A regional utility with several solar farms is putting panel washing out to tender. Their crews do it by hand today. I want us to bid a radio-controlled robot that drives over the panels and scrubs them, dry or with water. Plan on 200 a year. We're a small metalworking shop, so no moulding or stamping tools for this one, and two fitters for assembly.

It works on framed glass modules tilted up to 20 degrees and has to cross 150 mm gaps between tables. On unbroken glass, keep the average pressure under it to 5 kPa. They want at least a metre scrubbed per pass at 15 m/min or better. It has to work in both directions, because there's no room to turn at the end of a row, and it must sense that end ahead of it whichever way it's going. It cleans for four hours on a charge; reckon on an average draw of 350 W. Water comes up from the crew's trailer through 8 mm tube at up to 6 bar, with the pump and valve on the ground.

Two people lift it onto the row, so 55 kg at most. It travels in a rack bay 1,500 wide, 1,450 deep and 250 high, in mm. It stands in full sun at up to 45 °C and gets hosed down, so the body and the electric units need IP65. The tender also asks for a stop button on the machine that cuts every drive, for bearings and seals in standard sizes that any dealer stocks, and that whatever wears on the glass can be changed on site with hand tools.

# The design

## What the glass and the slope demand

- **Pressure:** 55 kg is 540 N. At 5 kPa that needs 0.108 m² of contact.
- **Slope:** 540 N × sin 20° = 185 N of thrust, and a grip of tan 20° = 0.36 on glass that may be wet.
- **Energy:** 350 W × 4 h = 1,400 Wh.
- **Lifting:** two people on one handle each take about 250 N per handle at 50.5 kg.

## Layout: two tracks, a head at each end

| Choice | Taken | Alternative | Why it loses |
|---|---|---|---|
| Footing | two belts, 110 wide, 492 between wheel centres | four wheels | each tyre would need 0.027 m², a patch 110 × 245 mm |
| Scrubbing | a roller head at each end | one head | it must turn round to lead with the brush, and that sweeps a 1.8 m circle |
| Brush motor | beside the beam, with a chain | in line, outside the arm | 613 + 160 mm from the middle at opposite ends makes 1,546 wide |
| Brush height | hinge with a hand-set stop | powered lift | bristles wear slowly, and a lift adds two drives and their seals |

The tracks give 2 × 492 × 110 mm = 0.108 m². The closed hull, 284 wide, stands between them and holds battery, controller and track drives.

Over a 150 mm gap, the front wheel's centre reaches the far edge while the middle of the robot is still 96 mm short of the near one.

## Driving and holding on a tilted row

Each track has a 24 V, 120 W worm gearmotor, 10 N·m rated and 20 peak at 45 rpm. The drive wheel has 52 teeth of 8 mm, a pitch radius of 66.2 mm.

- **Thrust:** 10 / 0.0662 = 151 N per track, 302 N together, against 185 N.
- **Speed:** 52 × 8 mm × 45 = 18.7 m/min.
- **Holding:** the worm locks itself, so there is no brake.
- **Shaft:** 20 N·m through the 11 mm core under the gearbox keyway gives 16T/πd³ = 77 MPa, against a shear yield of roughly 120 for annealed 303. The keyway's notch under reversing load has to be worked out.

The shaft runs in a 6004 bearing at the hull and a 6001 in the outer plate, so the wheel is held on both sides. A 25 × 35 × 7 seal faces the water. An O-ring shuts the way round it.

The idler slides 6 mm back to tension the belt and 18 forward to change it. A screw draws each end of its axle. The inner screw works outside the hull, so the wall has no slot.

## Scrubbing a metre and more

The bristles are 1,150 long and 140 across. Each roller has a 150 W planetary motor, 4.8 N·m rated and 10 peak at 250 rpm.

- **At the glass, 60 mm below the axis:** 4.8 / 0.06 = 80 N. The two rollers turn opposite ways, so their pushes on the robot largely cancel. If one stops, 302 − 185 − 80 = 37 N is left for the hose, the wipers and the drag of the stopped roller.
- **Chain:** 06B on two 15-tooth sprockets, 22.9 mm pitch radius. Peak pull is 10 / 0.0229 = 437 N.
- **Tube:** 36 × 2 aluminium. Under 80 N it bows 5FL³/384EI = 0.8 mm over 1.2 m, little against 10 mm of bristle depth.

Each head hangs on two 10 mm pins and lies on two stop screws. As set, the bristles press 10 mm deep. The roller is 152 mm from the pivot, so 4° of drop adds 10.6 mm. The skirt's slots lift it 17 mm to match. The grips lie only 8.5 mm from the pivot in plan, so lifting the robot by them does not swing the heads up.

Six 110° nozzles per head stand 101 mm above the glass. Each covers 2 × 101 × tan 55° = 288 mm at a pitch of 192.

## Power, leads and row ends

A 25.9 V, 68 Ah pack holds 1,761 Wh, and still 1,409 when it is worn to 80%. All four motors at their limits draw 2 × 12 + 2 × 15 = 54 A, and the electronics 1 A, under the pack's 60 A. The stop button feeds the coils of both main relays.

Each head has two plugs. The motor's has one key and the sensor's two, so they cannot be crossed. The sensor lead passes over the bristles in a tube welded into the hood, and both leads have slack at the hinge.

An ultrasonic sensor looks down 384 mm ahead of the leading wheel's axis. The controller can therefore let a 150 mm gap pass and still have 234 mm in which to stop.

## Pieces for 200 robots without moulds

| Pieces | Material | Process | What it asks of the shape |
|---|---|---|---|
| Hull tub, deck, coaming, lid | aluminium 5052-H32, 3 mm (lid 2) | laser, brake, weld, powder | open bends, plain seams |
| Hoods, motor covers, guards, wiper rails | 5052-H32, 1.2 mm | laser, brake, powder; hoods and motor covers also welded | straight bends |
| Hinge brackets | 5052-H32, 5 mm | laser, one bend, reamed | mirrored pairs |
| Track plates, roller arms | 6061-T6, 6 and 8 mm | laser, seats bored | flat, with seats worked from the faces |
| Housings, axles, spacers, idle stubs | 6061-T6 | turned | round, few chuckings |
| Drive shafts, drive stubs | stainless 303 | turned, keyways milled | stepped diameters |
| Wheels, road rollers | acetal | turned; drive grooves milled | teeth in a 25 mm ring at each edge, as deep as the cutter reaches |
| Beams, spray bars, head lugs, clamp strips | 6063-T6 profile | sawn, drilled, tapped | one constant section |
| Skirts and flaps; wiper blades | EPDM; silicone | cut flat | no formed rubber |
| Gaskets, battery pad | foam | knife-cut | flat |
| Controller board | FR4 | etched, placed | four layers |

Bought: gearmotors, belts, tufted rollers, chains, sprockets, bearings, seals, battery, connectors, sensors, handles, nozzles, fasteners and the three-way valve for the ground.

## Assembly and site work

1. Press nuts and studs into the sheets, weld tub, draw blocks, deck and coaming, and coat the hull. Fit sockets, breather, button and gauge.
2. Screw on the inner track plates with axles and spacers, then fit the idlers.
3. Put the drives in through the floor hatch, then fit housings, shafts, wheels and road rollers.
4. Slip the belts on with the idlers forward, add the outer plates and draw the idlers back.
5. Fit electrics, battery, floor cover and lid.
6. Build each head on its beam, pin it on, plug it in and set its height.

On site a belt comes off once its outer plate is removed and the idler let forward. Wipers and skirts are clamped by screws, and the end flaps hang on screws with large washers. To free a roller, take off the idle arm and the drive stub's cross bolt, then slide the roller 50 mm off the stub. Its bristles have to bend past the hood's end plate.

## Check against the brief

- **20° slope:** with both brushes running, 302 N of thrust against 185 leaves 117 for the hose, the wipers and the belts' own friction, which have to be measured. With one stopped, to be tested. Grip on wet glass to be tested.
- **150 mm gap:** to be tested; the geometry leaves 96 mm.
- **5 kPa:** met, 4.6 kPa at 50.5 kg and 4.99 at the full 55, averaged over the belts' outline.
- **One metre per pass:** met, 1,150 mm.
- **15 m/min:** met, 18.7 at the rated motor speed.
- **Both directions:** met, but the trailing head passes wiper first and nozzles last, and with its water on it would leave the glass wet. A three-way valve for the ground, packed with each robot, therefore feeds only the leading head.
- **Row end:** sensed both ways; stopping to be tested.
- **Side edges:** missed. Nothing watches them, and they stay with the operator. It could fall on the crew there, so each head needs two more edge sensors, one outside each track, that stop the drives once the glass is missing for more than a 150 mm gap. Their places on the hood, their leads and a plug with more poles have to be worked out.
- **Four hours:** met at 350 W, 1,761 / 350 = 5.0 h with a new pack. Packs are usually kept down to 80% of their capacity, so it needs 1,400 / 0.8 = 1,750 Wh; 58 Ah would be 1.2 kg lighter, but would fall short after losing 7%. The 350 W average is to be tested; all motors at their rating draw 680 W.
- **Water:** met, 8 mm push-in fittings rated 10 bar against 6. Each head takes its own tube, and nothing on the robot guides the tubes, so a belt could run over one. Each hood needs a tube holder, whose place has to be worked out. With the valve shut it scrubs dry; how clean that leaves the glass is to be tested.
- **55 kg:** not shown. The pieces add up to about 50.5 kg by rough densities, without the side-edge sensors, the tube holders and whatever carries off the heat, so weigh the first one complete.
- **Rack bay:** met, 1,346 × 1,302 × 206 mm in 1,500 × 1,450 × 250.
- **45 °C and sun:** missed on a rough sum, and to be tested. The hull is closed, and the track drives leave an estimated 70 W in it. A thermistor stops the robot if the pack overheats. Hull and lid are white and take in about 30% of the sun, some 54 W on the 0.18 m² top; 124 W over 0.58 m² of skin at 10 W/m²K is 21 K, so 66 °C where lithium cells usually stop at 60. A black hull with a yellow lid would take in 120 W and reach 78 °C. A way out for the drives' heat has to be worked out.
- **IP65:** to be tested on the hull. The brush motors, sensors, plugs and panel fittings are bought to IP65 or better. The chains run in drained cases and the rollers are open.
- **Stop button:** met by the listed circuit, where it drops both relays and they feed all four motors; the board itself is drawn bare.
- **Radio control:** the receiver is in the hull and its aerial in the lamp dome. Range is to be tested, and a stop on lost signal has to be worked out.
- **Standard bearings and seals:** met for the bearings (6004, 6001, 6902), shaft seals (25 × 35 × 7) and O-rings (42 × 1.5). A 41.5 × 1.5 ring would fit the 44.3 mm groove more closely but may have to be ordered; the 42 is a common stock size, and its 45 mm outside goes in with 1.6% of compression. Missed for the hull's foam gaskets, which are cut to shape, unless the utility accepts them; it must be asked.
- **Hand tools on site:** met. The end flaps are held by screws in clinch nuts, because rivets would have to be drilled off. Rollers, wipers, skirts and flaps need only keys and spanners, and belts circlip pliers as well.
- **200 a year, no moulding or stamping tools:** met, though the spray bars and head lugs need their own extruded profiles from a supplier. Whether two fitters keep up is to be tested.

The model that follows has no side-edge sensors, no tube holders and no way out for the drives' heat. All three hold up its release, and so does the utility's answer on the gaskets. The ground valve and the radio handset aren't among its parts yet either.

design.py (build123d, millimetres) builds the pieces and their assembly, and ends with product, the parts list, where each made piece names the folder of its shop programs. Its other words: bodies: what moves as one, the first standing still; joins: how the copies of a body hold; joints: a tree, each at 0 in the pose drawn; stops: copies that meet at the end of a range; couples: gears, screws, belts and cables; rolls: how it runs on the floor; cables: drawn only; order: each copy with the way it comes from, and how far; show: about six seconds of the product at work; along: threaded on before the wire is fixed; yearly: how many are made in a year; spec: the ratings, loads, sizes and flows of such a product; drives: what moves each axis. Part 1 of 4:

FILE: design.py
"""Tracked solar panel cleaning robot with a hooded roller brush at each end.

x runs along the brushes, y forward, z up. A head is drawn with its origin on the glass under the hull's end wall.
"""
import math
from collections import defaultdict

from build123d import *


# Sheet and plate
HULL_T, HULL_BEND = 3, 4
LID_T, LID_BEND = 2, 2
TRAY_T = 1.5
SHELF_T = 2.5
HOOD_T = 1.2
THIN_BEND = 1.5
RUBBER_T, RUBBER_BEND = 1.5, 12
CLEAR = {3: 3.4, 4: 4.5, 5: 5.5, 6: 6.6, 8: 9}
PITCH = {3: 0.5, 4: 0.7, 5: 0.8, 6: 1, 8: 1.25}
CLINCH_HOLE = {3: 4.2, 4: 5.4, 5: 6.4, 6: 8.7}
WASHER_D = 10  # M5
LEAD_IN = 0.5

# Hull
HULL_X, HULL_Y = 142, 315  # half the width and length
HULL_Z, DECK_Z = 33, 156
BEVEL = 36
WALL_X, WALL_Y, FLOOR_Z = HULL_X - HULL_T, HULL_Y - HULL_T, HULL_Z + HULL_T
HATCH_X, HATCH_REAR, HATCH_FRONT = 113, -243, 135
COAMING_X, COAMING_REAR, COAMING_FRONT, COAMING_H = 120, -250, 142, 10.8
COAMING_Y = (COAMING_REAR + COAMING_FRONT) / 2
PANEL_Z = 131
BUTTON_X, BUTTON_D = -100, 22
GAUGE_X, GAUGE_CUT = 100, (44, 18)
CHARGE_Z, CHARGE_CUT, CHARGE_PITCH = 120, (36, 18), (44, 36)
CHARGE_FLAP, CHARGE_FLAP_PITCH, CHARGE_LATCH = (34, 26, 4), (27, 18), (24, 10, 6)
SOCKET_D, REAR_SOCKET_X, FRONT_SOCKET_X = 20, 52, 25
BEVEL_Y, BEVEL_Z = HULL_Y - BEVEL / 2, DECK_Z - BEVEL / 2
SOCKET_KEYS = {"brush": (90,), "sensor": (210, 330)}  # angles of the keys: neither plug enters the other's socket
SOCKET_POLES = {"brush": (2, 3), "sensor": (4, 1.5)}  # number and diameter of the contacts
VENT_D, VENT_PITCH, VENT_Z = 12, 1, 60  # breather in the front wall
BELLY_Y, BELLY_HATCH, BELLY_COVER, BELLY_PITCH = 190, (90, 200), (130, 228), (110, 102)  # the drives go in through the floor
BELLY_CORNER, BELLY_GASKET_T, BELLY_SQUEEZE = 9, 2, 0.6  # closed-cell EPDM
BELLY_Z = HULL_Z - BELLY_GASKET_T + BELLY_SQUEEZE - HULL_T

# Lid
LID_X, LID_REAR, LID_FRONT, LID_Z, LID_H = 125, -272, 148, 173, 14
LID_UNDER = LID_Z - LID_T
LIP_WIDE, LIP_NARROW, LIP_OUT, LIP_TILT = 110, 72, 16, 30  # it slants up, which leaves 19 for a finger
DOME_Y, DOME_D, DOME_STEM, DOME_NUT = -65, 50, 22, 7
HINGE_X, HINGE_Y, HINGE_Z, HINGE_L = 80, 156, 166, 44
HINGE_PITCH, HINGE_FOOT_Y, HINGE_LEAF_T, LEAF_SCREW_Z, LID_OPEN = 30, 168, 3, 164, 110
CATCH_X, CATCH_Y, CATCH_PITCH, CATCH_EAR, STRIKE_T = 80, -260, 36, 3, 1.2
GASKET_T, GASKET_W = 6, 6  # soft EPDM foam, 10 kPa when the coaming squeezes it by 30%

# Track: 8M toothed belt, 1400 long
WHEEL_Y, WHEEL_Z, TRACK_X, TRACK_W = 246, 71, 204, 110
BELT_PITCH, BELT_TEETH, WHEEL_TEETH, TOOTH_H = 8, 175, 52, 3.4
PITCH_R = WHEEL_TEETH * BELT_PITCH / (2 * math.pi)
TREAD_H, TREAD_ALONG, TREAD_ACROSS = 1.5, 112, 8
RIB_W, RIB_H, GROOVE_W, GROOVE_DEEP = 8, 3.5, 9, 4.5  # guide rib
DRIVE_WHEEL_D, WHEEL_W, DISH_D = 131, 108, 110
IDLER_D = DRIVE_WHEEL_D - 2 * TOOTH_H
WHEEL_X = TRACK_X - WHEEL_W / 2
IDLER_X = 160  # the draw block stands between the hull and the idler
DRIVE_DISH, IDLER_DISH = (40, 22), 30
HUB_D, HUB_OUT, HUB_SCREW_X, KEY_HOLE_D = 46, 16, 245, 12  # the hub stands in the outer dish; a key reaches its set screw through the rim
WHEEL_HOLE_D, WHEEL_HOLE_R = 22, 38
GAP_ANGLE = 180 / WHEEL_TEETH
GAP_DEEP, GAP_R, GAP_TIP_R, GAP_TIP_UNDER = 3.6, 2.7, 0.9, 0.85  # the round groove of an HTD 8M pulley, ISO 13050
TEETH_W, DRUM_D = 25, 123.6  # a ring of teeth at each edge, as deep as the cutter reaches, and a plain drum between them
ROAD_Y, ROAD_Z, ROAD_W, ROAD_BORE = 148, 34, 106, 22
ROAD_D = IDLER_D - 2 * (WHEEL_Z - ROAD_Z)
ROAD_X = TRACK_X - ROAD_W / 2
SPACER_Y, SPACER_Z, SPACER_D = 152, 95, 20
PILOT_DEEP, PILOT_PLAY = 3, 0.1  # spacers and road axles stand in recesses of the outer plate
FRAME_SCREWS, SINK_D = [(-200, 71), (0, 83)], 13.5  # the inner plate is screwed to the hull from outside
INNER_T, OUTER_T, OUTER_X = 6, 8, 262
INNER_X, PLATE_X = HULL_X + INNER_T, OUTER_X + OUTER_T  # outer faces of the two plates
PLATE_LOW, PLATE_HIGH, PLATE_WAIST, PLATE_BODY, PLATE_NECK, PLATE_FRONT, PLATE_REAR = 21, 110, 23, 165, 200, 276, -291
WINDOW_L, WINDOW_H, SPARE_Y, SPARE_Z, SPARE_D = 130, 26, 62, 98, 7
KEEPER_R = 18.5
SPIGOT_D, ROAD_SPIGOT_D, GRIP_KNURL = 14, 12, 0.04
TIGHTEN, SLACKEN = 6, 18  # the idler goes back to tension the belt, and forward until the guide rib passes over both wheels, which takes 16.4
TENSION, TENSION_Y = TIGHTEN + SLACKEN, (SLACKEN - TIGHTEN) / 2 - WHEEL_Y
LUG_SIZE, LUG_Y, LUG_PITCH = (15, 10, 30), -276, 20
DRAW_X = PLATE_X + LUG_SIZE[0] / 2
TENSION_SCREW_L = 45
# The inner end's draw screw points to the rear, where a straight 3 mm key reaches it through the 7 between hull and belt
DRAW_BLOCK, DRAW_BLOCK_Y, DRAW_OUT, DRAW_SCREW_L, FORK_Y = (10, 15, 20), -282, 4.5, 60, -264
AXLE_FLATS, AXLE_FLATS_L = 12, 10

# Ball bearings: bore, outside, width, outside of the inner ring
BEARING = {6004: (20, 42, 12, 27), 6001: (12, 28, 8, 17.1), 6902: (15, 28, 7, 19.2)}
GRIP_ACETAL, GRIP_METAL = 0.2, 0.02  # interference of a pressed ring; acetal keeps some of it at 60 C
GRIP_JOURNAL = 0.01  # k5 to m5, under an inner ring that turns
SLIP = 0.02  # off a journal that a ring slides on
END_PLAY = 0.4  # before each circlip: the acetal grows in the sun, and the outer bearing floats
# DIN 471 circlips: thickness, groove diameter, groove width, height of the lugs, width at the back
CIRCLIP = {20: (1.2, 19, 1.3, 4, 2.6), 12: (1, 11.5, 1.1, 3.3, 1.8)}
# DIN 6885 keys: depth of the keyway in the shaft and in the hub
KEYWAY = {5: (3, 2.3), 6: (3.5, 2.8)}

# Track drive
GEARBOX_W, GEARBOX_H, GEARBOX_PCD, GEARBOX_BORE, GEARBOX_BOSS, GEARBOX_THREAD = 66, 62, 62, 14, 6, 12
GEARBOX_X = WALL_X - GEARBOX_W / 2
WORM_Z, DRIVE_MOTOR_D, DRIVE_MOTOR_Y, DRIVE_MOTOR_L = 28, 56, -46, 108
HOLLOW_D, HOLLOW_L, WORM_WHEEL = 25, 70, (46, 16)
HOUSING_D, HOUSING_FLANGE_D, HOUSING_FLANGE_T, HOUSING_L, HOUSING_LIP = 50, 76, 6, 29, 2
HOUSING_PLAY, SPIGOT_GAP = 0.06, 0.5  # in the inner plate; between the gearbox's spigot and the bearing
HOUSING_X = WALL_X + 0.5
SEAL_D, SEAL_W = 35, 7
O_RING, O_GROOVE_D, O_GROOVE_W, O_GROOVE_IN = (42, 1.5), 44.3, 2, 2  # on the gearbox's spigot: squeezed 21%, in a groove that it fills to 74%
SHAFT_X, COLLAR_D = 72, 25
GEARBOX_KEY_X, WHEEL_KEY_X, LONG_KEY = 108, 230, 40
AXLE_X, IDLER_AXLE_X = HULL_X + 1, HULL_X + 0.5

# Battery and electronics
BATTERY, BATTERY_Y = (190, 204, 106), -24
BATTERY_Z = FLOOR_Z + TRAY_T
STUD_X, STUD_PITCH, STRAP_W, STRAP_X, PAD_T, PAD_SQUEEZE = 105, 22, 40, 112, 4, 1  # tray and strap pass the hatch with 1 to spare on each side
STRAP_Z = BATTERY_Z + BATTERY[2] + PAD_T - PAD_SQUEEZE
BATTERY_PLUG = (0, BATTERY_Y - BATTERY[1] / 2, 128)
LOOP_Y, LOOP_SPAN, LOOP_H, LOOP_W, LOOP_T = 70, 110, 14, 25, 1.5  # the pack's two lifting loops
VOLTS = 25.9
BOARD, BOARD_CORNER, BOARD_Y, BOARD_T, STANDOFF_L = (200, 104), 3, -188, 1.6, 20
BOARD_Z = FLOOR_Z + STANDOFF_L
BOARD_HOLES = [(x, y) for x in (-94, 0, 94) for y in (-46, 46)]
TERMINALS = {"battery": (0, 32), "left track": (-68, 43), "right track": (68, 43), "left encoder": (-28, 45), "right encoder": (28, 45),
             "rear brush": (-68, -43), "front brush": (68, -43), "front sensor": (-28, -45), "rear sensor": (28, -45),
             "button": (-93, -24), "gauge": (93, -24), "receiver": (-93, 0), "lamp": (93, 0), "charger": (33, -35)}
RECEIVER, RECEIVER_AT = (24, 42, 14), (-114, -160)
SADDLE, SADDLE_Y, SADDLE_Z, LOOM_X = (38, 5, 11), (-85, 20), 108, WALL_X - 7

# Head hinge
PIVOT_Y, PIVOT_Z, PIN_D, PIN_HOLE = 42, 85, 10, 10.2
HEAD_LIFT, HEAD_DROP, STOP_TURNS = 15, 5, 3.35  # the bristles are pressed 10 deep as drawn, 15 to 20 at 2 to 4 degrees, and the rest takes up their wear
BRACKET_T, BRACKET_BEND, BRACKET_X, BRACKET_FOOT_X = 5, 6.5, 134, 95
BRACKET_LOW, BRACKET_HIGH, BRACKET_SHOULDER, BRACKET_NOSE, BRACKET_NOSE_Z = 42, 118, 16, 60, 90
BRACKET_SCREW_X, BRACKET_SCREW_Z = 106, (52, 80, 108)
WEB_T, WEB_LOW, WEB_TAIL, FOOT_W, FOOT_T, FOOT_LOW, FOOT_HIGH, FOOT_PITCH = 8, 74, 16, 56, 15, 46, 96, 42
WEB_NOSE_R, WEB_HEEL_R, WEB_FILLET = 14, 4, 6.5
WEB_X = BRACKET_X + 0.5 + WEB_T / 2
STOP_X, STOP_Z = BRACKET_X - BRACKET_T / 2, 54
LIFT_STOP = Vector(PIVOT_Y, PIVOT_Z) + Vector(-20, WEB_LOW - PIVOT_Z - 4.25).rotate(Axis.Z, HEAD_LIFT)  # an M5 head under the lug's tail

# Head
HEAD_X = 605  # half the length of beam and hood
BEAM_Y, BEAM_Z, BEAM_W, BEAM_H = 98, 70, 20, 40  # 20 x 40 profile, slot 6
BEAM_BACK, BEAM_TOP, BEAM_LOW = BEAM_Y - BEAM_W / 2, BEAM_Z + BEAM_H / 2, BEAM_Z - BEAM_H / 2
SLOT_Z, SLOT_LIP = (BEAM_Z - 10, BEAM_Z + 10), 1.6
HOOD_FACETS = [(20, 0), (28, 70), (30, 42), (39, 18), (110, -8), (40, -90)]  # length and slope, from the beam to the lip
HOOD = [Vector(BEAM_BACK, BEAM_TOP + HOOD_T)]
for length, slope in HOOD_FACETS:
    HOOD.append(HOOD[-1] + Vector(length, 0).rotate(Axis.Z, slope))
LIP_Y = HOOD[-1].X
HOOD_SCREW_X, CLIP_X, COVER_SCREW_X = (-580, -390, -200), (200, 320), (420, 580)
SENSOR_CLIP_X, SLACK_X, SLACK_Y, SLACK_Z = 0, 45, 60, 80  # the sensor's lead crosses the hinge in a loose loop and is clipped to the head
HOOD_END_SCREW, STUB_NOTCH_R = (150, 60), 27
SENSOR_LEAD_D, MOTOR_LEAD_D = 3.5, 7
GROMMET_HOLE = {SENSOR_LEAD_D: 6.5, MOTOR_LEAD_D: 10}
SENSOR_LEAD_X, LEAD_ALONG, LEAD_TURN = -40, 17, 11  # the sensor's lead enters the hood's back and turns up into the conduit
CONDUIT_D, CONDUIT_WALL, CONDUIT_BEND, CONDUIT_RISE, CONDUIT_FALL = 6, 1, 40, 45, 8.8  # it arches over the bristles, 7 clear of them
CONDUIT_MOUTH, CONDUIT_Z, CONDUIT_OUT, CONDUIT_HOLE = 9, 128.6, 2, 6.5
CLIP_REACH, CLIP_T = 11.5, 1.2
SKIRT_SCREW_X, SKIRT_SCREW_Z, SKIRT_TOP, SKIRT_LOW, SKIRT_X = (-570, -320, -100, 100, 320, 570), 102, 110, 5, (580, 602)
SKIRT_SLOT = 17  # the skirt is drawn up as the head is let down, so that its hem stays 5 above the glass to 4 degrees of drop, and clear of it to 5
SKIRT_NOTCHES, SKIRT_NOTCH_DEEP = [(-510, 12), (-260, 32), (0, 92), (260, 32), (510, 12)], 16  # place and width: they pass the sensor's bracket and the spray bar's screws
SKIRT_STRIP = (1196, 2, 16)
FLAP_SCREWS = [(172, 128), (222, 123), (272, 116)]
BRUSH_Y, BRUSH_Z, BRUSH_D, BRISTLE_X, BRISTLE_ROWS, BRISTLE_TWIST = 194, 60, 140, 575, 16, 90
CORE_D, CORE_X = 50, 577  # the tufted sleeve has 5 of room at each end to grow in the sun
TUBE_D, TUBE_BORE, TUBE_X, CROSS_BOLT_X, CROSS_HOLE, SPOT_FACE = 36, 32, 595, 587, 5.3, 0.7  # the aluminium tube that carries it, its ends reamed H8
PLUG_L, PLUG_PLAY = 50, 0.04
ROLLER_FLOAT = 0.8  # the roller is shut in between the lips of the two arms; the idle bearing slides so far in its seat
STUB_X = TUBE_X - PLUG_L
ARM_T, ARM_BOSS_R, ARM_SEAT, ARM_LIP_D, IDLE_ARM_TOP, DRIVE_ARM_TOP = 8, 20, 6.5, 24, (75, 66), (80, 78)
ARM_X = HEAD_X + ARM_T
HANDLE_X, HANDLE_L, HANDLE_H, HANDLE_W, HANDLE_PITCH, HANDLE_LAND = 268, 142, 44, 18, 120, 7
WIPER_X, WIPER_RAIL_LOW, WIPER_SCREW_Z, WIPER_T = 598, 28, 37, 3
WIPER_LOW, WIPER_TOP, WIPER_SLOT = 0.1, 48, 4  # the slots let the blade down as it wears
WIPER_SCREW_X, RAIL_SCREW_X = (-585, -425, -255, -85, 85, 255, 425, 585), (-550, -190, 190, 550)
STRIP_W, STRIP_T = 10, 4
SENSOR_BRACKET_W, SENSOR_SHELF_Z, SENSOR_OUT, SENSOR_SCREW_X, SENSOR_PITCH = 64, 112.5, 50, 26, (32, 30)
SENSOR, SENSOR_Y = (42, 40, 20), LIP_Y + 29
SENSOR_FACE_Z = SENSOR_SHELF_Z - SHELF_T

# Spray bar behind the lip
BAR_X, BAR_W, BAR_LOW, BAR_HIGH, BAR_RIB, BAR_BORE, BAR_BORE_Z = 540, 14, 109, 126, (10, 8), 7, 117
BAR_Y = LIP_Y - HOOD_T - BAR_RIB[0] - BAR_W / 2
BAR_SCREW_X, BAR_SCREW_Z = (-510, -270, -250, 250, 270, 510), 121
NOZZLE_X = (-480, -288, -96, 96, 288, 480)
INLET_D, INLET_PITCH, INLET_DRILLED, INLET_WINDOW = 9.73, 0.907, 9, (36, 20)  # G1/8

# Brush drive: chain 06B-1 on two sprockets of 15 teeth
CHAIN_PITCH, CHAIN_LINKS, SPROCKET_TEETH, CHAIN_ROLLER = 9.525, 44, 15, 6.35
CHAIN_R = CHAIN_PITCH / 2 / math.sin(math.pi / SPROCKET_TEETH)
CHAIN_SPAN = (CHAIN_LINKS - SPROCKET_TEETH) / 2 * CHAIN_PITCH
MOTOR_Z, CHAIN_X = 70, 626.5  # the sprockets' hubs look outward, so the chain runs close to the bearings
CHAIN_TILT = math.degrees(math.asin((MOTOR_Z - BRUSH_Z) / CHAIN_SPAN))
MOTOR_Y = BRUSH_Y - CHAIN_SPAN * math.cos(math.radians(CHAIN_TILT))
MOTOR_D, MOTOR_L, MOTOR_PCD, MOTOR_BOSS = 56, 160, 44, 24
MOTOR_SLACKEN, MOTOR_TIGHTEN = 1.5, 4.5  # the slots take up 2% of wear in the chain
SHORT_KEY, SPROCKET_KEY_X, SET_SCREW_BACK, SHAFT_END_X = 20, 634, 12.5, 648
COVER_X, COVER_BACK, COVER_TOP, COVER_LOW, COVER_BEVEL = 388, 21, 103, 42, 20
COVER_EDGE_Z, COVER_GROMMET = (47, 76), (68, 85)
GUARD_STANDOFF, GUARD_SCREWS = 40, [(120, 66), (160, 66)]
CASE_X, CASE_RIM, CASE_PLAY = ARM_X + HOOD_T, 1, 0.5  # the guard's back plate lies on the drive arm, and its openings clear the screws there
GUARD_X = CASE_X + GUARD_STANDOFF + HOOD_T
GUARD_BACK, GUARD_FRONT, GUARD_LOW, GUARD_TOP, GUARD_BEVEL = 19, 228, 25, 104, 18  # the chain's lower run may sag 11, which is 8% of its span
GUARD = [(GUARD_BACK, GUARD_LOW + GUARD_BEVEL), (GUARD_BACK + GUARD_BEVEL, GUARD_LOW), (GUARD_FRONT - GUARD_BEVEL, GUARD_LOW), (GUARD_FRONT, GUARD_LOW + GUARD_BEVEL),
         (GUARD_FRONT, GUARD_TOP - GUARD_BEVEL), (GUARD_FRONT - GUARD_BEVEL, GUARD_TOP), (GUARD_BACK + GUARD_BEVEL, GUARD_TOP), (GUARD_BACK, GUARD_TOP - GUARD_BEVEL)]

X, Y, Z = Vector(1, 0, 0), Vector(0, 1, 0), Vector(0, 0, 1)
UP = (Align.CENTER, Align.CENTER, Align.MIN)
DOWN = (Align.CENTER, Align.CENTER, Align.MAX)
SIDES = (-1, 1)


# ---------------------------------------------------------------- sketches and features

def facing(point, way, across=None):
    """The place whose z axis runs from the point along the way."""
    return Plane(origin=Vector(point), x_dir=across, z_dir=way).location


def outline(corners):
    """A face through corners (x, y), or (x, y, radius) where they are rounded."""
    points, runs = [Vector(c[0], c[1]) for c in corners], []
    for k, corner in enumerate(corners):
        p, radius = points[k], corner[2] if len(corner) > 2 else 0
        back, on = (points[k - 1] - p).normalized(), (points[(k + 1) % len(points)] - p).normalized()
        half = math.radians(back.get_angle(on)) / 2
        reach = radius / math.tan(half)
        runs.append((p + back * reach, p + (back + on).normalized() * (radius / math.sin(half) - radius) if radius else None, p + on * reach))
    edges = []
    for k, (start, middle, end) in enumerate(runs):
        if (start - runs[k - 1][2]).length > 1e-6:
            edges.append(Edge.make_line(runs[k - 1][2], start))
        if middle is not None:
            edges.append(Edge.make_three_point_arc(start, middle, end))
    face = Face(Wire(edges))
    return face if face.normal_at().Z > 0 else -face


def beside(points, offset):
    """The points of a line that runs so far to the right of the given one."""
    points = [Vector(*p) for p in points]
    rights = [(b - a).normalized().cross(Z) for a, b in zip(points, points[1:])]
    return [p + (m + n) * (offset / (1 + m.dot(n))) for p, m, n in zip(points, rights[:1] + rights, rights + rights[-1:])]


def bent(points, thickness, radius):
    """Section of a bent strip: one face runs through the points, and the sheet lies to their right."""
    left, right = [Vector(*p) for p in points], beside(points, thickness)
    turns = [0, *((b - a).cross(c - b).Z for a, b, c in zip(left, left[1:], left[2:])), 0]
    side = lambda line, way: [(p.X, p.Y, (radius + thickness * (way * turn < 0)) * bool(turn)) for p, turn in zip(line, turns)]
    return outline(side(left, 1) + side(right, -1)[::-1])


def pan(corners, height, thickness, radius, relief=0):
    """A folded pan: its face lies under z = 0, inside the corners (counter-clockwise), and a flange hangs from each edge."""
    inset = radius + thickness
    base = beside([corners[-1], *corners, corners[0]], -inset)[1:-1]
    with BuildPart() as part:
        extrude(outline([(p.X, p.Y) for p in base]), amount=-thickness)
        for k, start in enumerate(base):
            end = base[(k + 1) % len(base)]
            along, length = (end - start).normalized(), (end - start).length
            section = Plane(origin=start, x_dir=along.cross(Z), z_dir=-along)
            extrude(section.offset(-relief) * bent([(0, 0), (inset, 0), (inset, -height)], thickness, radius), amount=2 * relief - length)
            ears = [radius * math.tan(math.radians(along.get_angle(other)) / 2) - 0.2 for other in (start - base[k - 1], base[(k + 2) % len(base)] - end)]
            flange = outline([(radius, -inset - relief), (inset, -inset - relief), (inset, -height), (radius, -height)])
            extrude(section.offset(ears[0]) * flange, amount=-length - sum(ears))
    return part.part


def holes(diameter, points, way, depth):
    """Plain holes from the points along the way."""
    with Locations(*[facing(p, way) for p in points]):
        Cylinder(diameter / 2, depth, align=UP, mode=Mode.SUBTRACT)


def tapped(size, points, way, depth, pitch=None, drilled=None):
    """Blind threads, with the tap drill's run-out under them."""
    pitch = pitch or PITCH[size]
    holes(size, points, way, depth)
    holes(round(size - pitch, 1), points, way, drilled or depth + 2.5 * pitch)


def steps(runs, start=0.0):
    """(radius, z) points along diameters (diameter, z where it ends)."""
    ends = [start, *(z for _, z in runs)]
    return [(d / 2, z) for (d, end), begin in zip(runs, ends) for z in (begin, end)]


def half_section(outside, inside=None, edge=LEAD_IN):
    """Half of a turned piece, its edges chamfered; those of circlip grooves stay sharp."""
    ring = steps(outside) + (steps(inside)[::-1] if inside else [(0, outside[-1][1]), (0, 0)])
    points = []
    for k, (r, z) in enumerate(ring):
        p = Vector(r, z)
        back, on = Vector(*ring[k - 1]) - p, Vector(*ring[(k + 1) % len(ring)]) - p
        if r and back.cross(on).Z < 0 and min(back.length, on.length) > 1.2 * edge:
            points += [p + back.normalized() * edge, p + on.normalized() * edge]
        else:
            points.append(p)
    return [(p.X, p.Y) for p in points]


def turned(section):
    with BuildPart() as part:
        revolve(Plane.XZ * outline(section), axis=Axis.Z)
    return part.part


def keyway(size, length, diameter, z):
    """A closed keyway on the +x side of a shaft along z."""
    with BuildPart() as slot:
        with BuildSketch(Plane(origin=(diameter / 2 - KEYWAY[size][0], 0, z), x_dir=Z, z_dir=X)):
            SlotOverall(length, size)
        extrude(amount=size)
    return slot.part


def on_circle(diameter, start=45, centre=(0, 0)):
    """Four places on a bolt circle."""
    return [(centre[0] + diameter / 2 * math.cos(a), centre[1] + diameter / 2 * math.sin(a)) for a in (math.radians(start + 90 * k) for k in range(4))]


def grid(pitch, centre=(0, 0)):
    return [(centre[0] + a * pitch[0] / 2, centre[1] + b * pitch[1] / 2) for a in SIDES for b in SIDES]


# ---------------------------------------------------------------- hull and lid

GEARBOX_HOLES = on_circle(GEARBOX_PCD, centre=(WHEEL_Y, WHEEL_Z))
SPACERS = [(s * SPACER_Y, SPACER_Z) for s in SIDES]
ROAD_AXLES = [(k * ROAD_Y, ROAD_Z) for k in (-1, 0, 1)]
TRAY_STUDS = grid((2 * STUD_X, STUD_PITCH), (0, BATTERY_Y))
BOARD_STUDS = [(x, BOARD_Y + y) for x, y in BOARD_HOLES]
HINGE_SCREWS_X = [s * HINGE_X + k * HINGE_PITCH / 2 for s in SIDES for k in SIDES]
CATCH_SCREWS_X = [s * CATCH_X + k * CATCH_PITCH / 2 for s in SIDES for k in SIDES]
BRACKET_SCREWS = [(s * BRACKET_SCREW_X, z) for s in SIDES for z in BRACKET_SCREW_Z]
CHARGE_SCREWS = grid(CHARGE_PITCH, (0, CHARGE_Z))
BELLY_SCREWS = [(s * BELLY_PITCH[0] / 2, k * BELLY_PITCH[1]) for s in SIDES for k in (-1, 0, 1)]
BEVEL_OUT = (Y + Z).normalized()
DECK_LINE = [(-HULL_Y, FLOOR_Z), (-HULL_Y, DECK_Z), (HULL_Y - BEVEL, DECK_Z), (HULL_Y, DECK_Z - BEVEL), (HULL_Y, FLOOR_Z)]


def make_hull_tub():
    """Floor and side walls."""
    with BuildPart() as tub:
        section = bent([(HULL_X, DECK_Z), (HULL_X, HULL_Z), (-HULL_X, HULL_Z), (-HULL_X, DECK_Z)], HULL_T, HULL_BEND)
        extrude(Plane.XZ * section, amount=HULL_Y, both=True)
        side = outline([(-HULL_Y, 0), *[(*p, HULL_BEND + HULL_T) for p in DECK_LINE[1:-1]], (HULL_Y, 0)])
        extrude(Plane.YZ * side, amount=HULL_X + 1, both=True, mode=Mode.INTERSECT)
        with BuildSketch(Plane.YZ):
            with Locations((WHEEL_Y, WHEEL_Z)):
                Circle(HOUSING_D / 2 + 0.2)
            with Locations(*GEARBOX_HOLES):
                Circle(CLEAR[5] / 2)
            with Locations(*FRAME_SCREWS):
                Circle(CLINCH_HOLE[6] / 2)
        extrude(amount=HULL_X, both=True, mode=Mode.SUBTRACT)
        with BuildSketch(Plane(origin=(0, BELLY_Y, HULL_Z))):
            RectangleRounded(*BELLY_HATCH, BELLY_CORNER)
            with Locations(*BELLY_SCREWS):
                Circle(CLINCH_HOLE[4] / 2)
        extrude(amount=HULL_T, mode=Mode.SUBTRACT)
        holes(5, [(*p, HULL_Z) for p in TRAY_STUDS], Z, HULL_T)  # press-in studs
        holes(4, [(*p, HULL_Z) for p in BOARD_STUDS], Z, HULL_T)
    return tub.part


def make_deck():
    """Rear wall, deck, bevel and front wall in one strip, welded between the side walls."""
    with BuildPart() as deck:
        extrude(Plane.YZ * bent(DECK_LINE, HULL_T, HULL_BEND), amount=WALL_X, both=True)
        end = outline([(-WALL_X, FLOOR_Z, HULL_BEND), (WALL_X, FLOOR_Z, HULL_BEND), (WALL_X, DECK_Z + 1), (-WALL_X, DECK_Z + 1)])
        extrude(Plane.XZ * end, amount=HULL_Y + 1, both=True, mode=Mode.INTERSECT)
        with BuildSketch(Plane.XY.offset(DECK_Z)):
            with Locations((0, (HATCH_REAR + HATCH_FRONT) / 2)):
                RectangleRounded(2 * HATCH_X, HATCH_FRONT - HATCH_REAR, 6)
            with Locations(*[(x, HINGE_FOOT_Y) for x in HINGE_SCREWS_X]):
                Circle(CLINCH_HOLE[4] / 2)
            with Locations(*[(x, CATCH_Y) for x in CATCH_SCREWS_X]):
                Circle(CLINCH_HOLE[3] / 2)
        extrude(amount=-HULL_T, mode=Mode.SUBTRACT)
        with BuildSketch(Plane.XZ.offset(HULL_Y)):
            with Locations((BUTTON_X, PANEL_Z)):
                Circle(BUTTON_D / 2 + 0.15)
            with Locations(*[(s * REAR_SOCKET_X, PANEL_Z) for s in SIDES]):
                Circle(SOCKET_D / 2 + 0.15)
            with Locations((GAUGE_X, PANEL_Z)):
                RectangleRounded(*GAUGE_CUT, 1)
            with Locations((0, CHARGE_Z)):
                RectangleRounded(*CHARGE_CUT, 2)
            with Locations(*CHARGE_SCREWS):
                Circle(CLINCH_HOLE[3] / 2)
        extrude(amount=-HULL_T, mode=Mode.SUBTRACT)
        holes(SOCKET_D + 0.3, [(s * FRONT_SOCKET_X, BEVEL_Y, BEVEL_Z) for s in SIDES], -BEVEL_OUT, HULL_T + 1)
        holes(CLINCH_HOLE[6], [(x, -HULL_Y, z) for x, z in BRACKET_SCREWS], Y, 2 * HULL_Y)
        holes(VENT_D, [(0, WALL_Y, VENT_Z)], Y, HULL_T)
    return deck.part


def belly_sheet(thickness, window):
    with BuildPart() as sheet:
        with BuildSketch():
            RectangleRounded(*BELLY_COVER, BELLY_CORNER)
            with Locations(*BELLY_SCREWS):
                Circle(CLEAR[4] / 2, mode=Mode.SUBTRACT)
            if window:
                RectangleRounded(*BELLY_HATCH, BELLY_CORNER, mode=Mode.SUBTRACT)
        extrude(amount=thickness)
    return sheet.part


def make_floor_cover():
    """Shuts the hatch under the drives and the front sockets."""
    return belly_sheet(HULL_T, False)


def make_floor_gasket():
    return belly_sheet(BELLY_GASKET_T, True)


def make_coaming():
    """Half of the rim that the lid's gasket seals on."""
    reach = COAMING_FRONT - COAMING_Y
    with BuildPart() as rim:
        extrude(bent([(0, reach), (COAMING_X, reach), (COAMING_X, -reach), (0, -reach)], HULL_T, HULL_BEND), amount=COAMING_H)
    return rim.part


def make_lid():
    """Origin: on its top face, over the middle of the hull."""
    with BuildPart() as lid:
        add(pan([(-LID_X, LID_REAR), (LID_X, LID_REAR), (LID_X, LID_FRONT), (-LID_X, LID_FRONT)], LID_H, LID_T, LID_BEND))
        holes(DOME_STEM + 0.3, [(0, DOME_Y, 0)], -Z, LID_T)
        holes(CLEAR[3], [(x, LID_FRONT, LEAF_SCREW_Z - LID_Z) for x in HINGE_SCREWS_X], -Y, LID_T)
    return lid.part


def make_lid_lip():
    with BuildPart() as lip:
        extrude(outline([(-LIP_WIDE / 2, 0), (-LIP_WIDE / 2, -2, 1), (-LIP_NARROW / 2, -LIP_OUT, 8), (LIP_NARROW / 2, -LIP_OUT, 8), (LIP_WIDE / 2, -2, 1), (LIP_WIDE / 2, 0)]), amount=LID_T)
    return lip.part


GASKET = [(2 * COAMING_X - HULL_T + s * GASKET_W, COAMING_FRONT - COAMING_REAR - HULL_T + s * GASKET_W, HULL_BEND + (HULL_T + s * GASKET_W) / 2) for s in SIDES]
PAD = (BATTERY[0] - 15, STRAP_W - 4, 3)


def make_lid_gasket():
    with BuildPart() as gasket:
        with BuildSketch():
            RectangleRounded(*GASKET[1])
            RectangleRounded(*GASKET[0], mode=Mode.SUBTRACT)
        extrude(amount=GASKET_T)
    return gasket.part


def make_battery_tray():
    end = BATTERY[1] / 2 + TRAY_T + THIN_BEND
    with BuildPart() as tray:
        extrude(Plane.YZ * bent([(end, 22), (end, 0), (-end, 0), (-end, 22)], TRAY_T, THIN_BEND), amount=BATTERY[0] / 2, both=True)
        with BuildSketch():
            RectangleRounded(2 * STRAP_X, STRAP_W, 4)
        extrude(amount=TRAY_T)
        with BuildSketch():
            with Locations((0, -52), (0, 52)):
                RectangleRounded(120, 60, 10)
            with Locations(*grid((2 * STUD_X, STUD_PITCH))):
                Circle(CLEAR[5] / 2)
        extrude(amount=TRAY_T, mode=Mode.SUBTRACT)
    return tray.part


def make_battery_strap():
    side, top = BATTERY[0] / 2 + 0.5 + TRAY_T, STRAP_Z + TRAY_T - BATTERY_Z
    with BuildPart() as strap:
        section = bent([(-STRAP_X, TRAY_T), (-side, TRAY_T), (-side, top), (side, top), (side, TRAY_T), (STRAP_X, TRAY_T)], TRAY_T, THIN_BEND)
        extrude(Plane.XZ * section, amount=STRAP_W / 2, both=True)
        fillet(strap.edges().filter_by(Axis.Z).filter_by(lambda e: abs(e.center().X) > STRAP_X - 0.1), 4)
        holes(CLEAR[5], [(*p, 0) for p in grid((2 * STUD_X, STUD_PITCH))], Z, TRAY_T)
    return strap.part


def make_battery_pad():
    with BuildPart() as pad:
        with BuildSketch():
            RectangleRounded(*PAD)
        extrude(amount=PAD_T)
    return pad.part


def make_controller():
    """The bare board."""
    with BuildPart() as board:
        with BuildSketch():
            RectangleRounded(*BOARD, BOARD_CORNER)
            with Locations(*BOARD_HOLES):
                Circle(4.3 / 2, mode=Mode.SUBTRACT)
        extrude(amount=BOARD_T)
    return board.part


# ---------------------------------------------------------------- track frame and wheels
# Turned pieces stand on z = 0, which is their end toward the hull.

KEEPERS = [(WHEEL_Y + s * KEEPER_R, WHEEL_Z) for s in SIDES]
LUG_SCREWS = [(LUG_Y, WHEEL_Z + s * LUG_PITCH / 2) for s in SIDES]
HUB_X = (WHEEL_X + DRIVE_DISH[0], WHEEL_X + WHEEL_W - DRIVE_DISH[1] + HUB_OUT)
IDLER_HUB_X = (WHEEL_X + IDLER_DISH, WHEEL_X + WHEEL_W - IDLER_DISH)
ROAD_HUB_X = (ROAD_X + 1, ROAD_X + ROAD_W - 1)
DRIVE_CLIP_X, IDLER_CLIP_X, ROAD_CLIP_X, END_CLIP_X = (face + END_PLAY for face in (HUB_X[1], IDLER_HUB_X[1], ROAD_HUB_X[1], PLATE_X))
HOUSING_BEARING_X = WALL_X + GEARBOX_BOSS + SPIGOT_GAP
COLLAR_X, BEARING_CLIP_X = HOUSING_BEARING_X + BEARING[6004][2], HOUSING_BEARING_X - CIRCLIP[20][2]
PILOT_X = OUTER_X + PILOT_DEEP
SEAL_X = HOUSING_X + HOUSING_L - HOUSING_LIP - SEAL_W
INNER_DRAW_X = HULL_X + DRAW_OUT


def measured(start, runs):
    """Diameters and their ends, from places along the robot's x to the piece's own z."""
    return [(d, end - start) for d, end in runs]


def grooved(diameter, start, end, floor):
    """A rim between two places along the robot's x, with the groove for the belt's guide rib."""
    return [(diameter, TRACK_X - GROOVE_W / 2 - start), (floor - 2 * GROOVE_DEEP, TRACK_X + GROOVE_W / 2 - start), (diameter, end - start)]


WHEEL_END_X = WHEEL_X + WHEEL_W
HOUSING = (measured(HOUSING_X, [(HOUSING_D, INNER_X), (HOUSING_FLANGE_D, INNER_X + HOUSING_FLANGE_T), (HOUSING_D, HOUSING_X + HOUSING_L)]),
           measured(HOUSING_X, [(BEARING[6004][1] - GRIP_METAL, COLLAR_X), (SEAL_D, SEAL_X + SEAL_W), (28, HOUSING_X + HOUSING_L)]))
DRIVE_SHAFT = (measured(SHAFT_X, [(GEARBOX_BORE, WALL_X + 3), (20 - SLIP, BEARING_CLIP_X), (CIRCLIP[20][1], HOUSING_BEARING_X), (20 + GRIP_JOURNAL, COLLAR_X), (COLLAR_D, HUB_X[0]),
                                  (20, DRIVE_CLIP_X), (CIRCLIP[20][1], DRIVE_CLIP_X + CIRCLIP[20][2]), (20, HUB_X[1] + 5), (16, OUTER_X - END_PLAY),
                                  (12 - SLIP, END_CLIP_X), (CIRCLIP[12][1], END_CLIP_X + CIRCLIP[12][2]), (12 - SLIP, PLATE_X + 3.5)]),)
IDLER_AXLE = (measured(IDLER_AXLE_X, [(SPIGOT_D - 0.4, INNER_X), (COLLAR_D, IDLER_HUB_X[0]), (20 - SLIP, IDLER_CLIP_X), (CIRCLIP[20][1], IDLER_CLIP_X + CIRCLIP[20][2]),
                                      (20 - SLIP, OUTER_X - END_PLAY), (SPIGOT_D - 0.4, PLATE_X + LUG_SIZE[0])]),)
ROAD_AXLE = (measured(AXLE_X, [(ROAD_SPIGOT_D + GRIP_KNURL, INNER_X), (15, ROAD_HUB_X[0]), (12 - SLIP, ROAD_CLIP_X), (CIRCLIP[12][1], ROAD_CLIP_X + CIRCLIP[12][2]), (12 - SLIP, PILOT_X)]),)
SPACER = ([(SPACER_D, PILOT_X - INNER_X)],)
DRIVE_WHEEL = ([(DRIVE_WHEEL_D, TEETH_W), *grooved(DRUM_D, WHEEL_X, WHEEL_END_X - TEETH_W, IDLER_D), (DRIVE_WHEEL_D, WHEEL_W)],
               measured(WHEEL_X, [(DISH_D, HUB_X[0]), (20.04, HUB_X[1]), (DISH_D, WHEEL_END_X)]))
IDLER_SEAT, ROAD_SEAT, PLATE_SEAT = BEARING[6004][1] - GRIP_ACETAL, BEARING[6001][1] - GRIP_ACETAL, BEARING[6001][1] - GRIP_METAL
IDLER_WHEEL = (grooved(IDLER_D, IDLER_X, WHEEL_END_X, IDLER_D),
               measured(IDLER_X, [(DISH_D, IDLER_HUB_X[0]), (IDLER_SEAT, IDLER_HUB_X[0] + 12), (34, IDLER_HUB_X[1] - 12), (IDLER_SEAT, IDLER_HUB_X[1]), (DISH_D, WHEEL_END_X)]))
ROAD_ROLLER = (grooved(ROAD_D, ROAD_X, ROAD_X + ROAD_W, ROAD_D), [(ROAD_SEAT, 9), (ROAD_BORE, ROAD_W - 9), (ROAD_SEAT, ROAD_W)])
AXLE_THREAD = 16
PILOTS = [*[(p, SPACER_D + PILOT_PLAY) for p in SPACERS], *[(p, BEARING[6001][0] + PILOT_PLAY) for p in ROAD_AXLES]]


def lead_in(part, radius, *levels):
    """Chamfers the mouths of the holes of this radius at these heights."""
    chamfer(part.edges().filter_by(GeomType.CIRCLE).filter_by(lambda e: abs(e.radius - radius) < 0.01 and any(abs(e.center().Z - z) < 0.01 for z in levels)), LEAD_IN)


def plate_outline(front, rear):
    """A side plate: the given corners at the drive wheel, a deep middle for rollers and spacers, and a slim tail."""
    top, low = WHEEL_Z + PLATE_WAIST, WHEEL_Z - PLATE_WAIST
    return outline([*front, (-PLATE_BODY, PLATE_HIGH, 20), (-PLATE_NECK, top, 20), (rear, top, 22), (rear, low, 22), (-PLATE_NECK, low, 20), (-PLATE_BODY, PLATE_LOW, 15), (PLATE_BODY, PLATE_LOW, 15)])


def make_outer_plate():
    """The right one; its face z = 0 looks at the hull."""
    top, low, seat = WHEEL_Z + PLATE_WAIST, WHEEL_Z - PLATE_WAIST, PLATE_SEAT / 2
    with BuildPart() as plate:
        with BuildSketch():
            add(plate_outline([(PLATE_NECK, low, 20), (PLATE_FRONT, low, 22), (PLATE_FRONT, top, 22), (PLATE_NECK, top, 20), (PLATE_BODY, PLATE_HIGH, 20)], PLATE_REAR))
            with Locations((0, WHEEL_Z)):
                SlotOverall(WINDOW_L, WINDOW_H, mode=Mode.SUBTRACT)
            with Locations((TENSION_Y, WHEEL_Z)):
                SlotCenterToCenter(TENSION, SPIGOT_D, mode=Mode.SUBTRACT)
            with Locations((WHEEL_Y, WHEEL_Z)):
                Circle(seat, mode=Mode.SUBTRACT)  # N7 seat of the 6001
        extrude(amount=OUTER_T)
        for p, diameter in PILOTS:
            holes(diameter, [(*p, 0)], Z, PILOT_DEEP)
        lead_in(plate, seat, 0, OUTER_T)
        for diameter in {d for _, d in PILOTS}:
            lead_in(plate, diameter / 2, 0)
        holes(CLEAR[6], [(*p, 0) for p in SPACERS + ROAD_AXLES], Z, OUTER_T)
        holes(SPARE_D, [(s * SPARE_Y, SPARE_Z, 0) for s in SIDES], Z, OUTER_T)
        holes(4, [(*p, 0) for p in KEEPERS + LUG_SCREWS], Z, OUTER_T)
    return plate.part


def make_inner_plate():
    """The right one, between hull and belt; its face z = 0 lies on the hull, and its tail is a fork for the idler's axle."""
    reach, seat = PLATE_HIGH - WHEEL_Z, (HOUSING_D + HOUSING_PLAY) / 2
    with BuildPart() as plate:
        with BuildSketch():
            add(plate_outline([(185, WHEEL_Z - reach, 15), (WHEEL_Y + reach, WHEEL_Z - reach, 30), (WHEEL_Y + reach, PLATE_HIGH, 30)], FORK_Y))
            with Locations(*[(s * 81, WHEEL_Z) for s in SIDES]):
                SlotOverall(134, 44, mode=Mode.SUBTRACT)
            with Locations((FORK_Y, WHEEL_Z)):
                SlotCenterToCenter(2 * (SLACKEN - WHEEL_Y - FORK_Y), SPIGOT_D, mode=Mode.SUBTRACT)
            with Locations((WHEEL_Y, WHEEL_Z)):
                Circle(seat, mode=Mode.SUBTRACT)
        extrude(amount=INNER_T)
        lead_in(plate, seat, INNER_T)
        holes(CLEAR[5], [(*p, 0) for p in GEARBOX_HOLES], Z, INNER_T)
        holes(CLEAR[6], [(*p, 0) for p in FRAME_SCREWS], Z, INNER_T)
        holes(ROAD_SPIGOT_D, [(*p, 0) for p in ROAD_AXLES], Z, INNER_T)
        with Locations(*[facing((*p, 0), -Z) for p in SPACERS]):
            CounterSinkHole(CLEAR[6] / 2, SINK_D / 2, counter_sink_angle=90)
    return plate.part


def make_left_outer_plate():
    with BuildPart() as plate:
        add(mirror(make_outer_plate(), Plane.XY, mode=Mode.PRIVATE))
    return plate.part


def make_left_inner_plate():
    with BuildPart() as plate:
        add(mirror(make_inner_plate(), Plane.XY, mode=Mode.PRIVATE))
    return plate.part


def make_plate_spacer():
    length = SPACER[0][0][1]
    with BuildPart() as spacer:
        add(turned(half_section(*SPACER)))
        tapped(6, [(0, 0, 0)], Z, AXLE_THREAD)
        tapped(6, [(0, 0, length)], -Z, AXLE_THREAD)
    return spacer.part


def make_bearing_housing():
    """Seats for the gearbox's spigot with its O-ring, for a 6004, and for the 25 x 35 x 7 seal."""
    with BuildPart() as housing:
        add(turned(half_section(*HOUSING)))
        holes(O_GROOVE_D, [(0, 0, O_GROOVE_IN)], Z, O_GROOVE_W)
        holes(CLEAR[5], [(*p, INNER_X - HOUSING_X) for p in on_circle(GEARBOX_PCD)], Z, HOUSING_FLANGE_T)
    return housing.part


def make_drive_shaft():
    """The 6004 lies between the collar, on which the seal runs, and a circlip. Keyways to DIN 6885, grooves to DIN 471."""
    with BuildPart() as shaft:
        add(turned(half_section(*DRIVE_SHAFT)))
        add(keyway(5, LONG_KEY, GEARBOX_BORE, GEARBOX_KEY_X - SHAFT_X), mode=Mode.SUBTRACT)
        add(keyway(6, LONG_KEY, 20, WHEEL_KEY_X - SHAFT_X), mode=Mode.SUBTRACT)
    return shaft.part


def gap_flank():
    """One side of the gap on the drive wheel's +x side: its floor, where the root's arc meets the tip's, the middle of the tip's arc, and the rim."""
    rim, root = DRIVE_WHEEL_D / 2, Vector(DRIVE_WHEEL_D / 2 - GAP_DEEP + GAP_R, 0)
    corner = lambda a, b, across: math.degrees(math.acos((a * a + b * b - across * across) / (2 * a * b)))
    tip = (X * (rim - GAP_TIP_UNDER)).rotate(Axis.Z, corner(rim - GAP_TIP_UNDER, root.X, GAP_R + GAP_TIP_R))
    meet = root + (tip - root).normalized() * GAP_R
    top = (tip.normalized() * rim).rotate(Axis.Z, -corner(rim, tip.length, GAP_TIP_R))
    return root - X * GAP_R, meet, tip + ((meet + top) / 2 - tip).normalized() * GAP_TIP_R, top


def tooth_gap():
    floor, *flank = gap_flank()
    left, right = ([(p.X, s * p.Y) for p in flank] for s in SIDES)
    with BuildSketch() as gap:
        with BuildLine():
            ThreePointArc(left[0], floor, right[0])
            for side in (left, right):
                ThreePointArc(*side)
            Polyline(left[-1], (left[-1][0] + 2, left[-1][1]), (right[-1][0] + 2, right[-1][1]), right[-1])
        make_face()
    return gap.sketch


def make_drive_wheel():
    """52 teeth for an 8M belt; keyway to DIN 6885."""
    gap, key_top, screw_z = tooth_gap(), 10 + KEYWAY[6][1], HUB_SCREW_X - WHEEL_X
    with BuildPart() as wheel:
        add(turned(half_section(*DRIVE_WHEEL)))
        with BuildSketch(Plane.XY.offset(WHEEL_W - DRIVE_DISH[1])):
            Circle(DISH_D / 2)
            Circle(HUB_D / 2, mode=Mode.SUBTRACT)
        extrude(amount=HUB_OUT, mode=Mode.SUBTRACT)
        with BuildSketch():
            with PolarLocations(0, WHEEL_TEETH, start_angle=GAP_ANGLE):
                add(gap)
            with Locations((key_top / 2, 0)):
                Rectangle(key_top, 6)
            with Locations(*on_circle(2 * WHEEL_HOLE_R)):
                Circle(WHEEL_HOLE_D / 2)
        extrude(amount=WHEEL_W, mode=Mode.SUBTRACT)
        holes(KEY_HOLE_D, [(DISH_D / 2 - 1, 0, screw_z)], X, DRIVE_WHEEL_D)
        holes(6, [(key_top, 0, screw_z)], X, HUB_D / 2)
    return wheel.part


def make_idler_axle():
    """A draw screw pulls at the cross thread in each end; the inner one lies between two flats."""
    with BuildPart() as axle:
        add(turned(half_section(*IDLER_AXLE)))
        with Locations(*[(s * (AXLE_FLATS + COLLAR_D) / 2, 0) for s in SIDES]):
            Box(COLLAR_D, COLLAR_D, AXLE_FLATS_L, align=UP, mode=Mode.SUBTRACT)
        holes(4, [(-AXLE_FLATS / 2, 0, INNER_DRAW_X - IDLER_AXLE_X)], X, AXLE_FLATS)
        holes(6, [(-SPIGOT_D / 2, 0, DRAW_X - IDLER_AXLE_X)], X, SPIGOT_D)
    return axle.part


def make_idler_wheel():
    with BuildPart() as wheel:
        add(turned(half_section(*IDLER_WHEEL)))
        holes(WHEEL_HOLE_D, [(*p, 0) for p in on_circle(2 * WHEEL_HOLE_R)], Z, WHEEL_W)
    return wheel.part


def make_road_axle():
    """Its knurled spigot is pressed into the inner plate, so it stands square and cannot turn with its screw."""
    with BuildPart() as axle:
        add(turned(half_section(*ROAD_AXLE)))
        tapped(6, [(0, 0, PILOT_X - AXLE_X)], -Z, AXLE_THREAD)
    return axle.part


def make_road_roller():
    return turned(half_section(*ROAD_ROLLER))


def make_tension_lug():
    out, thick, _ = LUG_SIZE
    with BuildPart() as lug:
        Box(*LUG_SIZE)
        holes(CLEAR[4], [(-out / 2, 0, s * LUG_PITCH / 2) for s in SIDES], X, out)
        holes(CLEAR[6], [(0, -thick / 2, 0)], Y, thick)
    return lug.part


def make_draw_block():
    """Its face x = 0 lies on the outside of the hull and is welded along top and bottom; the inner draw screw's head bears on it."""
    with BuildPart() as block:
        Box(*DRAW_BLOCK, align=(Align.MIN, Align.CENTER, Align.CENTER))
        holes(CLEAR[4], [(DRAW_OUT, -DRAW_BLOCK[1] / 2, 0)], Y, DRAW_BLOCK[1])
    return block.part


# ---------------------------------------------------------------- head hinge

LUG_HOLES = [(s * FOOT_PITCH / 2, z) for s in SIDES for z in SLOT_Z]
FOOT_Y = BEAM_BACK - FOOT_T
STOP_OFFSET = WEB_X - STOP_X

def make_right_hinge_bracket():
    """Its foot lies on the hull's end wall; its nose takes the head's stop screw."""
    with BuildPart() as bracket:
        extrude(Plane.XY.offset(BRACKET_LOW) * bent([(BRACKET_X, BRACKET_NOSE), (BRACKET_X, 0), (BRACKET_FOOT_X, 0)], BRACKET_T, BRACKET_BEND), amount=BRACKET_HIGH - BRACKET_LOW)
        side = outline([(0, BRACKET_LOW), (BRACKET_NOSE, BRACKET_LOW, 4), (BRACKET_NOSE, BRACKET_NOSE_Z, 12), (BRACKET_SHOULDER, BRACKET_HIGH, 6), (0, BRACKET_HIGH)])
        extrude(Plane.YZ * side, amount=HULL_X, mode=Mode.INTERSECT)
        fillet(bracket.edges().filter_by(Axis.Y).group_by(Axis.X)[0], 6)
        holes(CLEAR[6], [(BRACKET_SCREW_X, 0, z) for z in BRACKET_SCREW_Z], Y, BRACKET_T)
        holes(PIN_HOLE, [(BRACKET_X, PIVOT_Y, PIVOT_Z)], -X, BRACKET_T)
        holes(5, [(BRACKET_X, LIFT_STOP.X, LIFT_STOP.Y)], -X, BRACKET_T)
    return bracket.part


def make_left_hinge_bracket():
    with BuildPart() as bracket:
        add(mirror(make_right_hinge_bracket(), Plane.YZ, mode=Mode.PRIVATE))
    return bracket.part


LUG_SECTION = [(-FOOT_W / 2, BEAM_BACK), (-FOOT_W / 2, FOOT_Y), (-WEB_T / 2, FOOT_Y), (-WEB_T / 2, WEB_TAIL), (WEB_T / 2, WEB_TAIL), (WEB_T / 2, FOOT_Y), (FOOT_W / 2, FOOT_Y), (FOOT_W / 2, BEAM_BACK)]


def make_head_lug():
    """Cut from a T profile. It has a stop thread on each side of the web, so that one piece serves left and right."""
    with BuildPart() as lug:
        extrude(Plane.XY.offset(FOOT_LOW) * outline(LUG_SECTION), amount=FOOT_HIGH - FOOT_LOW)
        side = outline([(BEAM_BACK, FOOT_LOW), (BEAM_BACK, FOOT_HIGH), (WEB_TAIL, FOOT_HIGH, WEB_NOSE_R), (WEB_TAIL, WEB_LOW, WEB_HEEL_R), (FOOT_Y, WEB_LOW, WEB_FILLET), (FOOT_Y, FOOT_LOW)])
        extrude(Plane.YZ * (outline([(0, 0), (FOOT_Y, 0), (FOOT_Y, BRACKET_HIGH), (0, BRACKET_HIGH)]) - side), amount=WEB_T, both=True, mode=Mode.SUBTRACT)
        holes(PIN_HOLE, [(-WEB_T / 2, PIVOT_Y, PIVOT_Z)], X, WEB_T)
        holes(CLEAR[5], [(x, FOOT_Y, z) for x, z in LUG_HOLES], Y, FOOT_T)
        holes(6, [(s * STOP_OFFSET, FOOT_Y, STOP_Z) for s in SIDES], Y, FOOT_T)
    return lug.part


# ---------------------------------------------------------------- head: beam, hood and spray bar

HOOD_INSIDE = beside(HOOD, HOOD_T)
BAR_SCREWS_X = sorted([*BAR_SCREW_X, -SENSOR_SCREW_X, SENSOR_SCREW_X])
BEAM_TOP_SCREWS_X = [*HOOD_SCREW_X, SENSOR_CLIP_X, *CLIP_X, *COVER_SCREW_X]
ARM_SCREWS = [*[(BEAM_Y, z) for z in SLOT_Z], HOOD_END_SCREW]
BEAM_THREAD, BEAM_CORE = 15, 4.2
BEAM_HOLLOW = [(s * across, s * up) for s in SIDES for across, up in [(8.4, 3), (6, 3), (2.8, 6.2), (-2.8, 6.2), (-6, 3), (-8.4, 3)]]


def beam_section():
    """Corners of the 20 x 40 profile with six slots 6 wide, about its middle."""
    half = [(3.1, 0), (3.1, SLOT_LIP), (5.5, SLOT_LIP), (5.5, 3.4), (2.8, 6.1)]
    slot = [(-across, deep) for across, deep in half] + half[::-1]
    points = []
    for k, (length, depth, slots) in enumerate([(BEAM_W, BEAM_H, [0]), (BEAM_H, BEAM_W, [z - BEAM_Z for z in SLOT_Z])] * 2):
        face = [(1 - length / 2, 0), *[(at + across, deep) for at in slots for across, deep in slot], (length / 2 - 1, 0)]
        points += [Vector(along, deep - depth / 2).rotate(Axis.Z, 90 * k) for along, deep in face]
    return [(round(p.X, 3), round(p.Y, 3)) for p in points]


def make_beam():
    cores = [(0, z - BEAM_Z) for z in SLOT_Z]
    with BuildPart() as beam:
        extrude(Plane.YZ * (outline(beam_section()) - outline(BEAM_HOLLOW)), amount=HEAD_X, both=True)
        holes(BEAM_CORE, [(-HEAD_X, *p) for p in cores], X, 2 * HEAD_X)
        for s in SIDES:
            holes(5, [(s * HEAD_X, *p) for p in cores], -s * X, BEAM_THREAD)
    return beam.part


def facet(k, along, x=0):
    """A place on the outside of the hood, so far along its k-th facet."""
    way = (HOOD[k + 1] - HOOD[k]).normalized()
    return facing((x, *tuple(HOOD[k] + way * along)[:2]), (0, -way.Y, way.X), X)


LEAD_GROMMET = facet(1, LEAD_ALONG, SENSOR_LEAD_X)
CONDUIT_UP, CONDUIT_ON = Y.rotate(Axis.X, CONDUIT_RISE), Y.rotate(Axis.X, -CONDUIT_FALL)
LEAD_CORNER, CONDUIT_LIP = (LEAD_GROMMET * Location((0, 0, -LEAD_TURN))).position, Vector(SENSOR_LEAD_X, LIP_Y, CONDUIT_Z)
CONDUIT = [LEAD_CORNER + CONDUIT_UP * CONDUIT_MOUTH, Axis(LEAD_CORNER, CONDUIT_UP).intersect(Axis(CONDUIT_LIP, CONDUIT_ON)), CONDUIT_LIP + CONDUIT_ON * CONDUIT_OUT]


def make_hood():
    window = (BAR_Y - HOOD[4].X) / math.cos(math.radians(HOOD_FACETS[4][1]))
    with BuildPart() as hood:
        extrude(Plane.YZ * bent(HOOD, HOOD_T, THIN_BEND), amount=HEAD_X, both=True)
        with BuildSketch(facet(4, window)):
            RectangleRounded(*INLET_WINDOW, 3)
        extrude(amount=-HOOD_T, mode=Mode.SUBTRACT)
        with BuildSketch(LEAD_GROMMET):
            Circle(GROMMET_HOLE[SENSOR_LEAD_D] / 2)
        extrude(amount=-HOOD_T, mode=Mode.SUBTRACT)
        holes(CLEAR[5], [(x, BEAM_Y, BEAM_TOP) for x in BEAM_TOP_SCREWS_X], Z, HOOD_T)
        holes(CLEAR[4], [(x, LIP_Y, BAR_SCREW_Z) for x in BAR_SCREWS_X], -Y, HOOD_T)
        holes(CLINCH_HOLE[4], [(x, LIP_Y, SKIRT_SCREW_Z) for x in SKIRT_SCREW_X], -Y, HOOD_T)
        holes(CONDUIT_HOLE, [CONDUIT_LIP], -Y, HOOD_T)
    return hood.part


def make_lead_conduit():
    """Welded under the hood's ridge and through its lip, it keeps the sensor's lead from the bristles."""
    with BuildPart() as conduit:
        with BuildLine() as path:
            FilletPolyline(*CONDUIT, radius=CONDUIT_BEND)
        with BuildSketch(Plane(origin=CONDUIT[0], x_dir=X, z_dir=CONDUIT_UP)):
            Circle(CONDUIT_D / 2)
            Circle(CONDUIT_D / 2 - CONDUIT_WALL, mode=Mode.SUBTRACT)
        sweep(path=path.wire())
    return conduit.part


def make_hood_end():
    """Welded inside each end of the hood."""
    root, *ridge, lip = HOOD_INSIDE[1:]
    low = BEAM_LOW + 2
    with BuildPart() as end:
        with BuildSketch():
            add(outline([(root.X + 0.7, low, 2), (root.X + 0.7, root.Y + 0.7 * math.tan(math.radians(HOOD_FACETS[1][1]))), *[(p.X, p.Y, THIN_BEND) for p in ridge], (lip.X, lip.Y, 1),
                         (BRUSH_Y + STUB_NOTCH_R, BRUSH_Z), (BRUSH_Y - STUB_NOTCH_R, BRUSH_Z), (BRUSH_Y - STUB_NOTCH_R, low, 2)]))
            with Locations((BRUSH_Y, BRUSH_Z)):
                Circle(STUB_NOTCH_R, mode=Mode.SUBTRACT)
        extrude(amount=HOOD_T)
        holes(CLINCH_HOLE[5], [(*HOOD_END_SCREW, 0)], Z, HOOD_T)
        holes(CLINCH_HOLE[4], [(*p, 0) for p in FLAP_SCREWS], Z, HOOD_T)
    return end.part
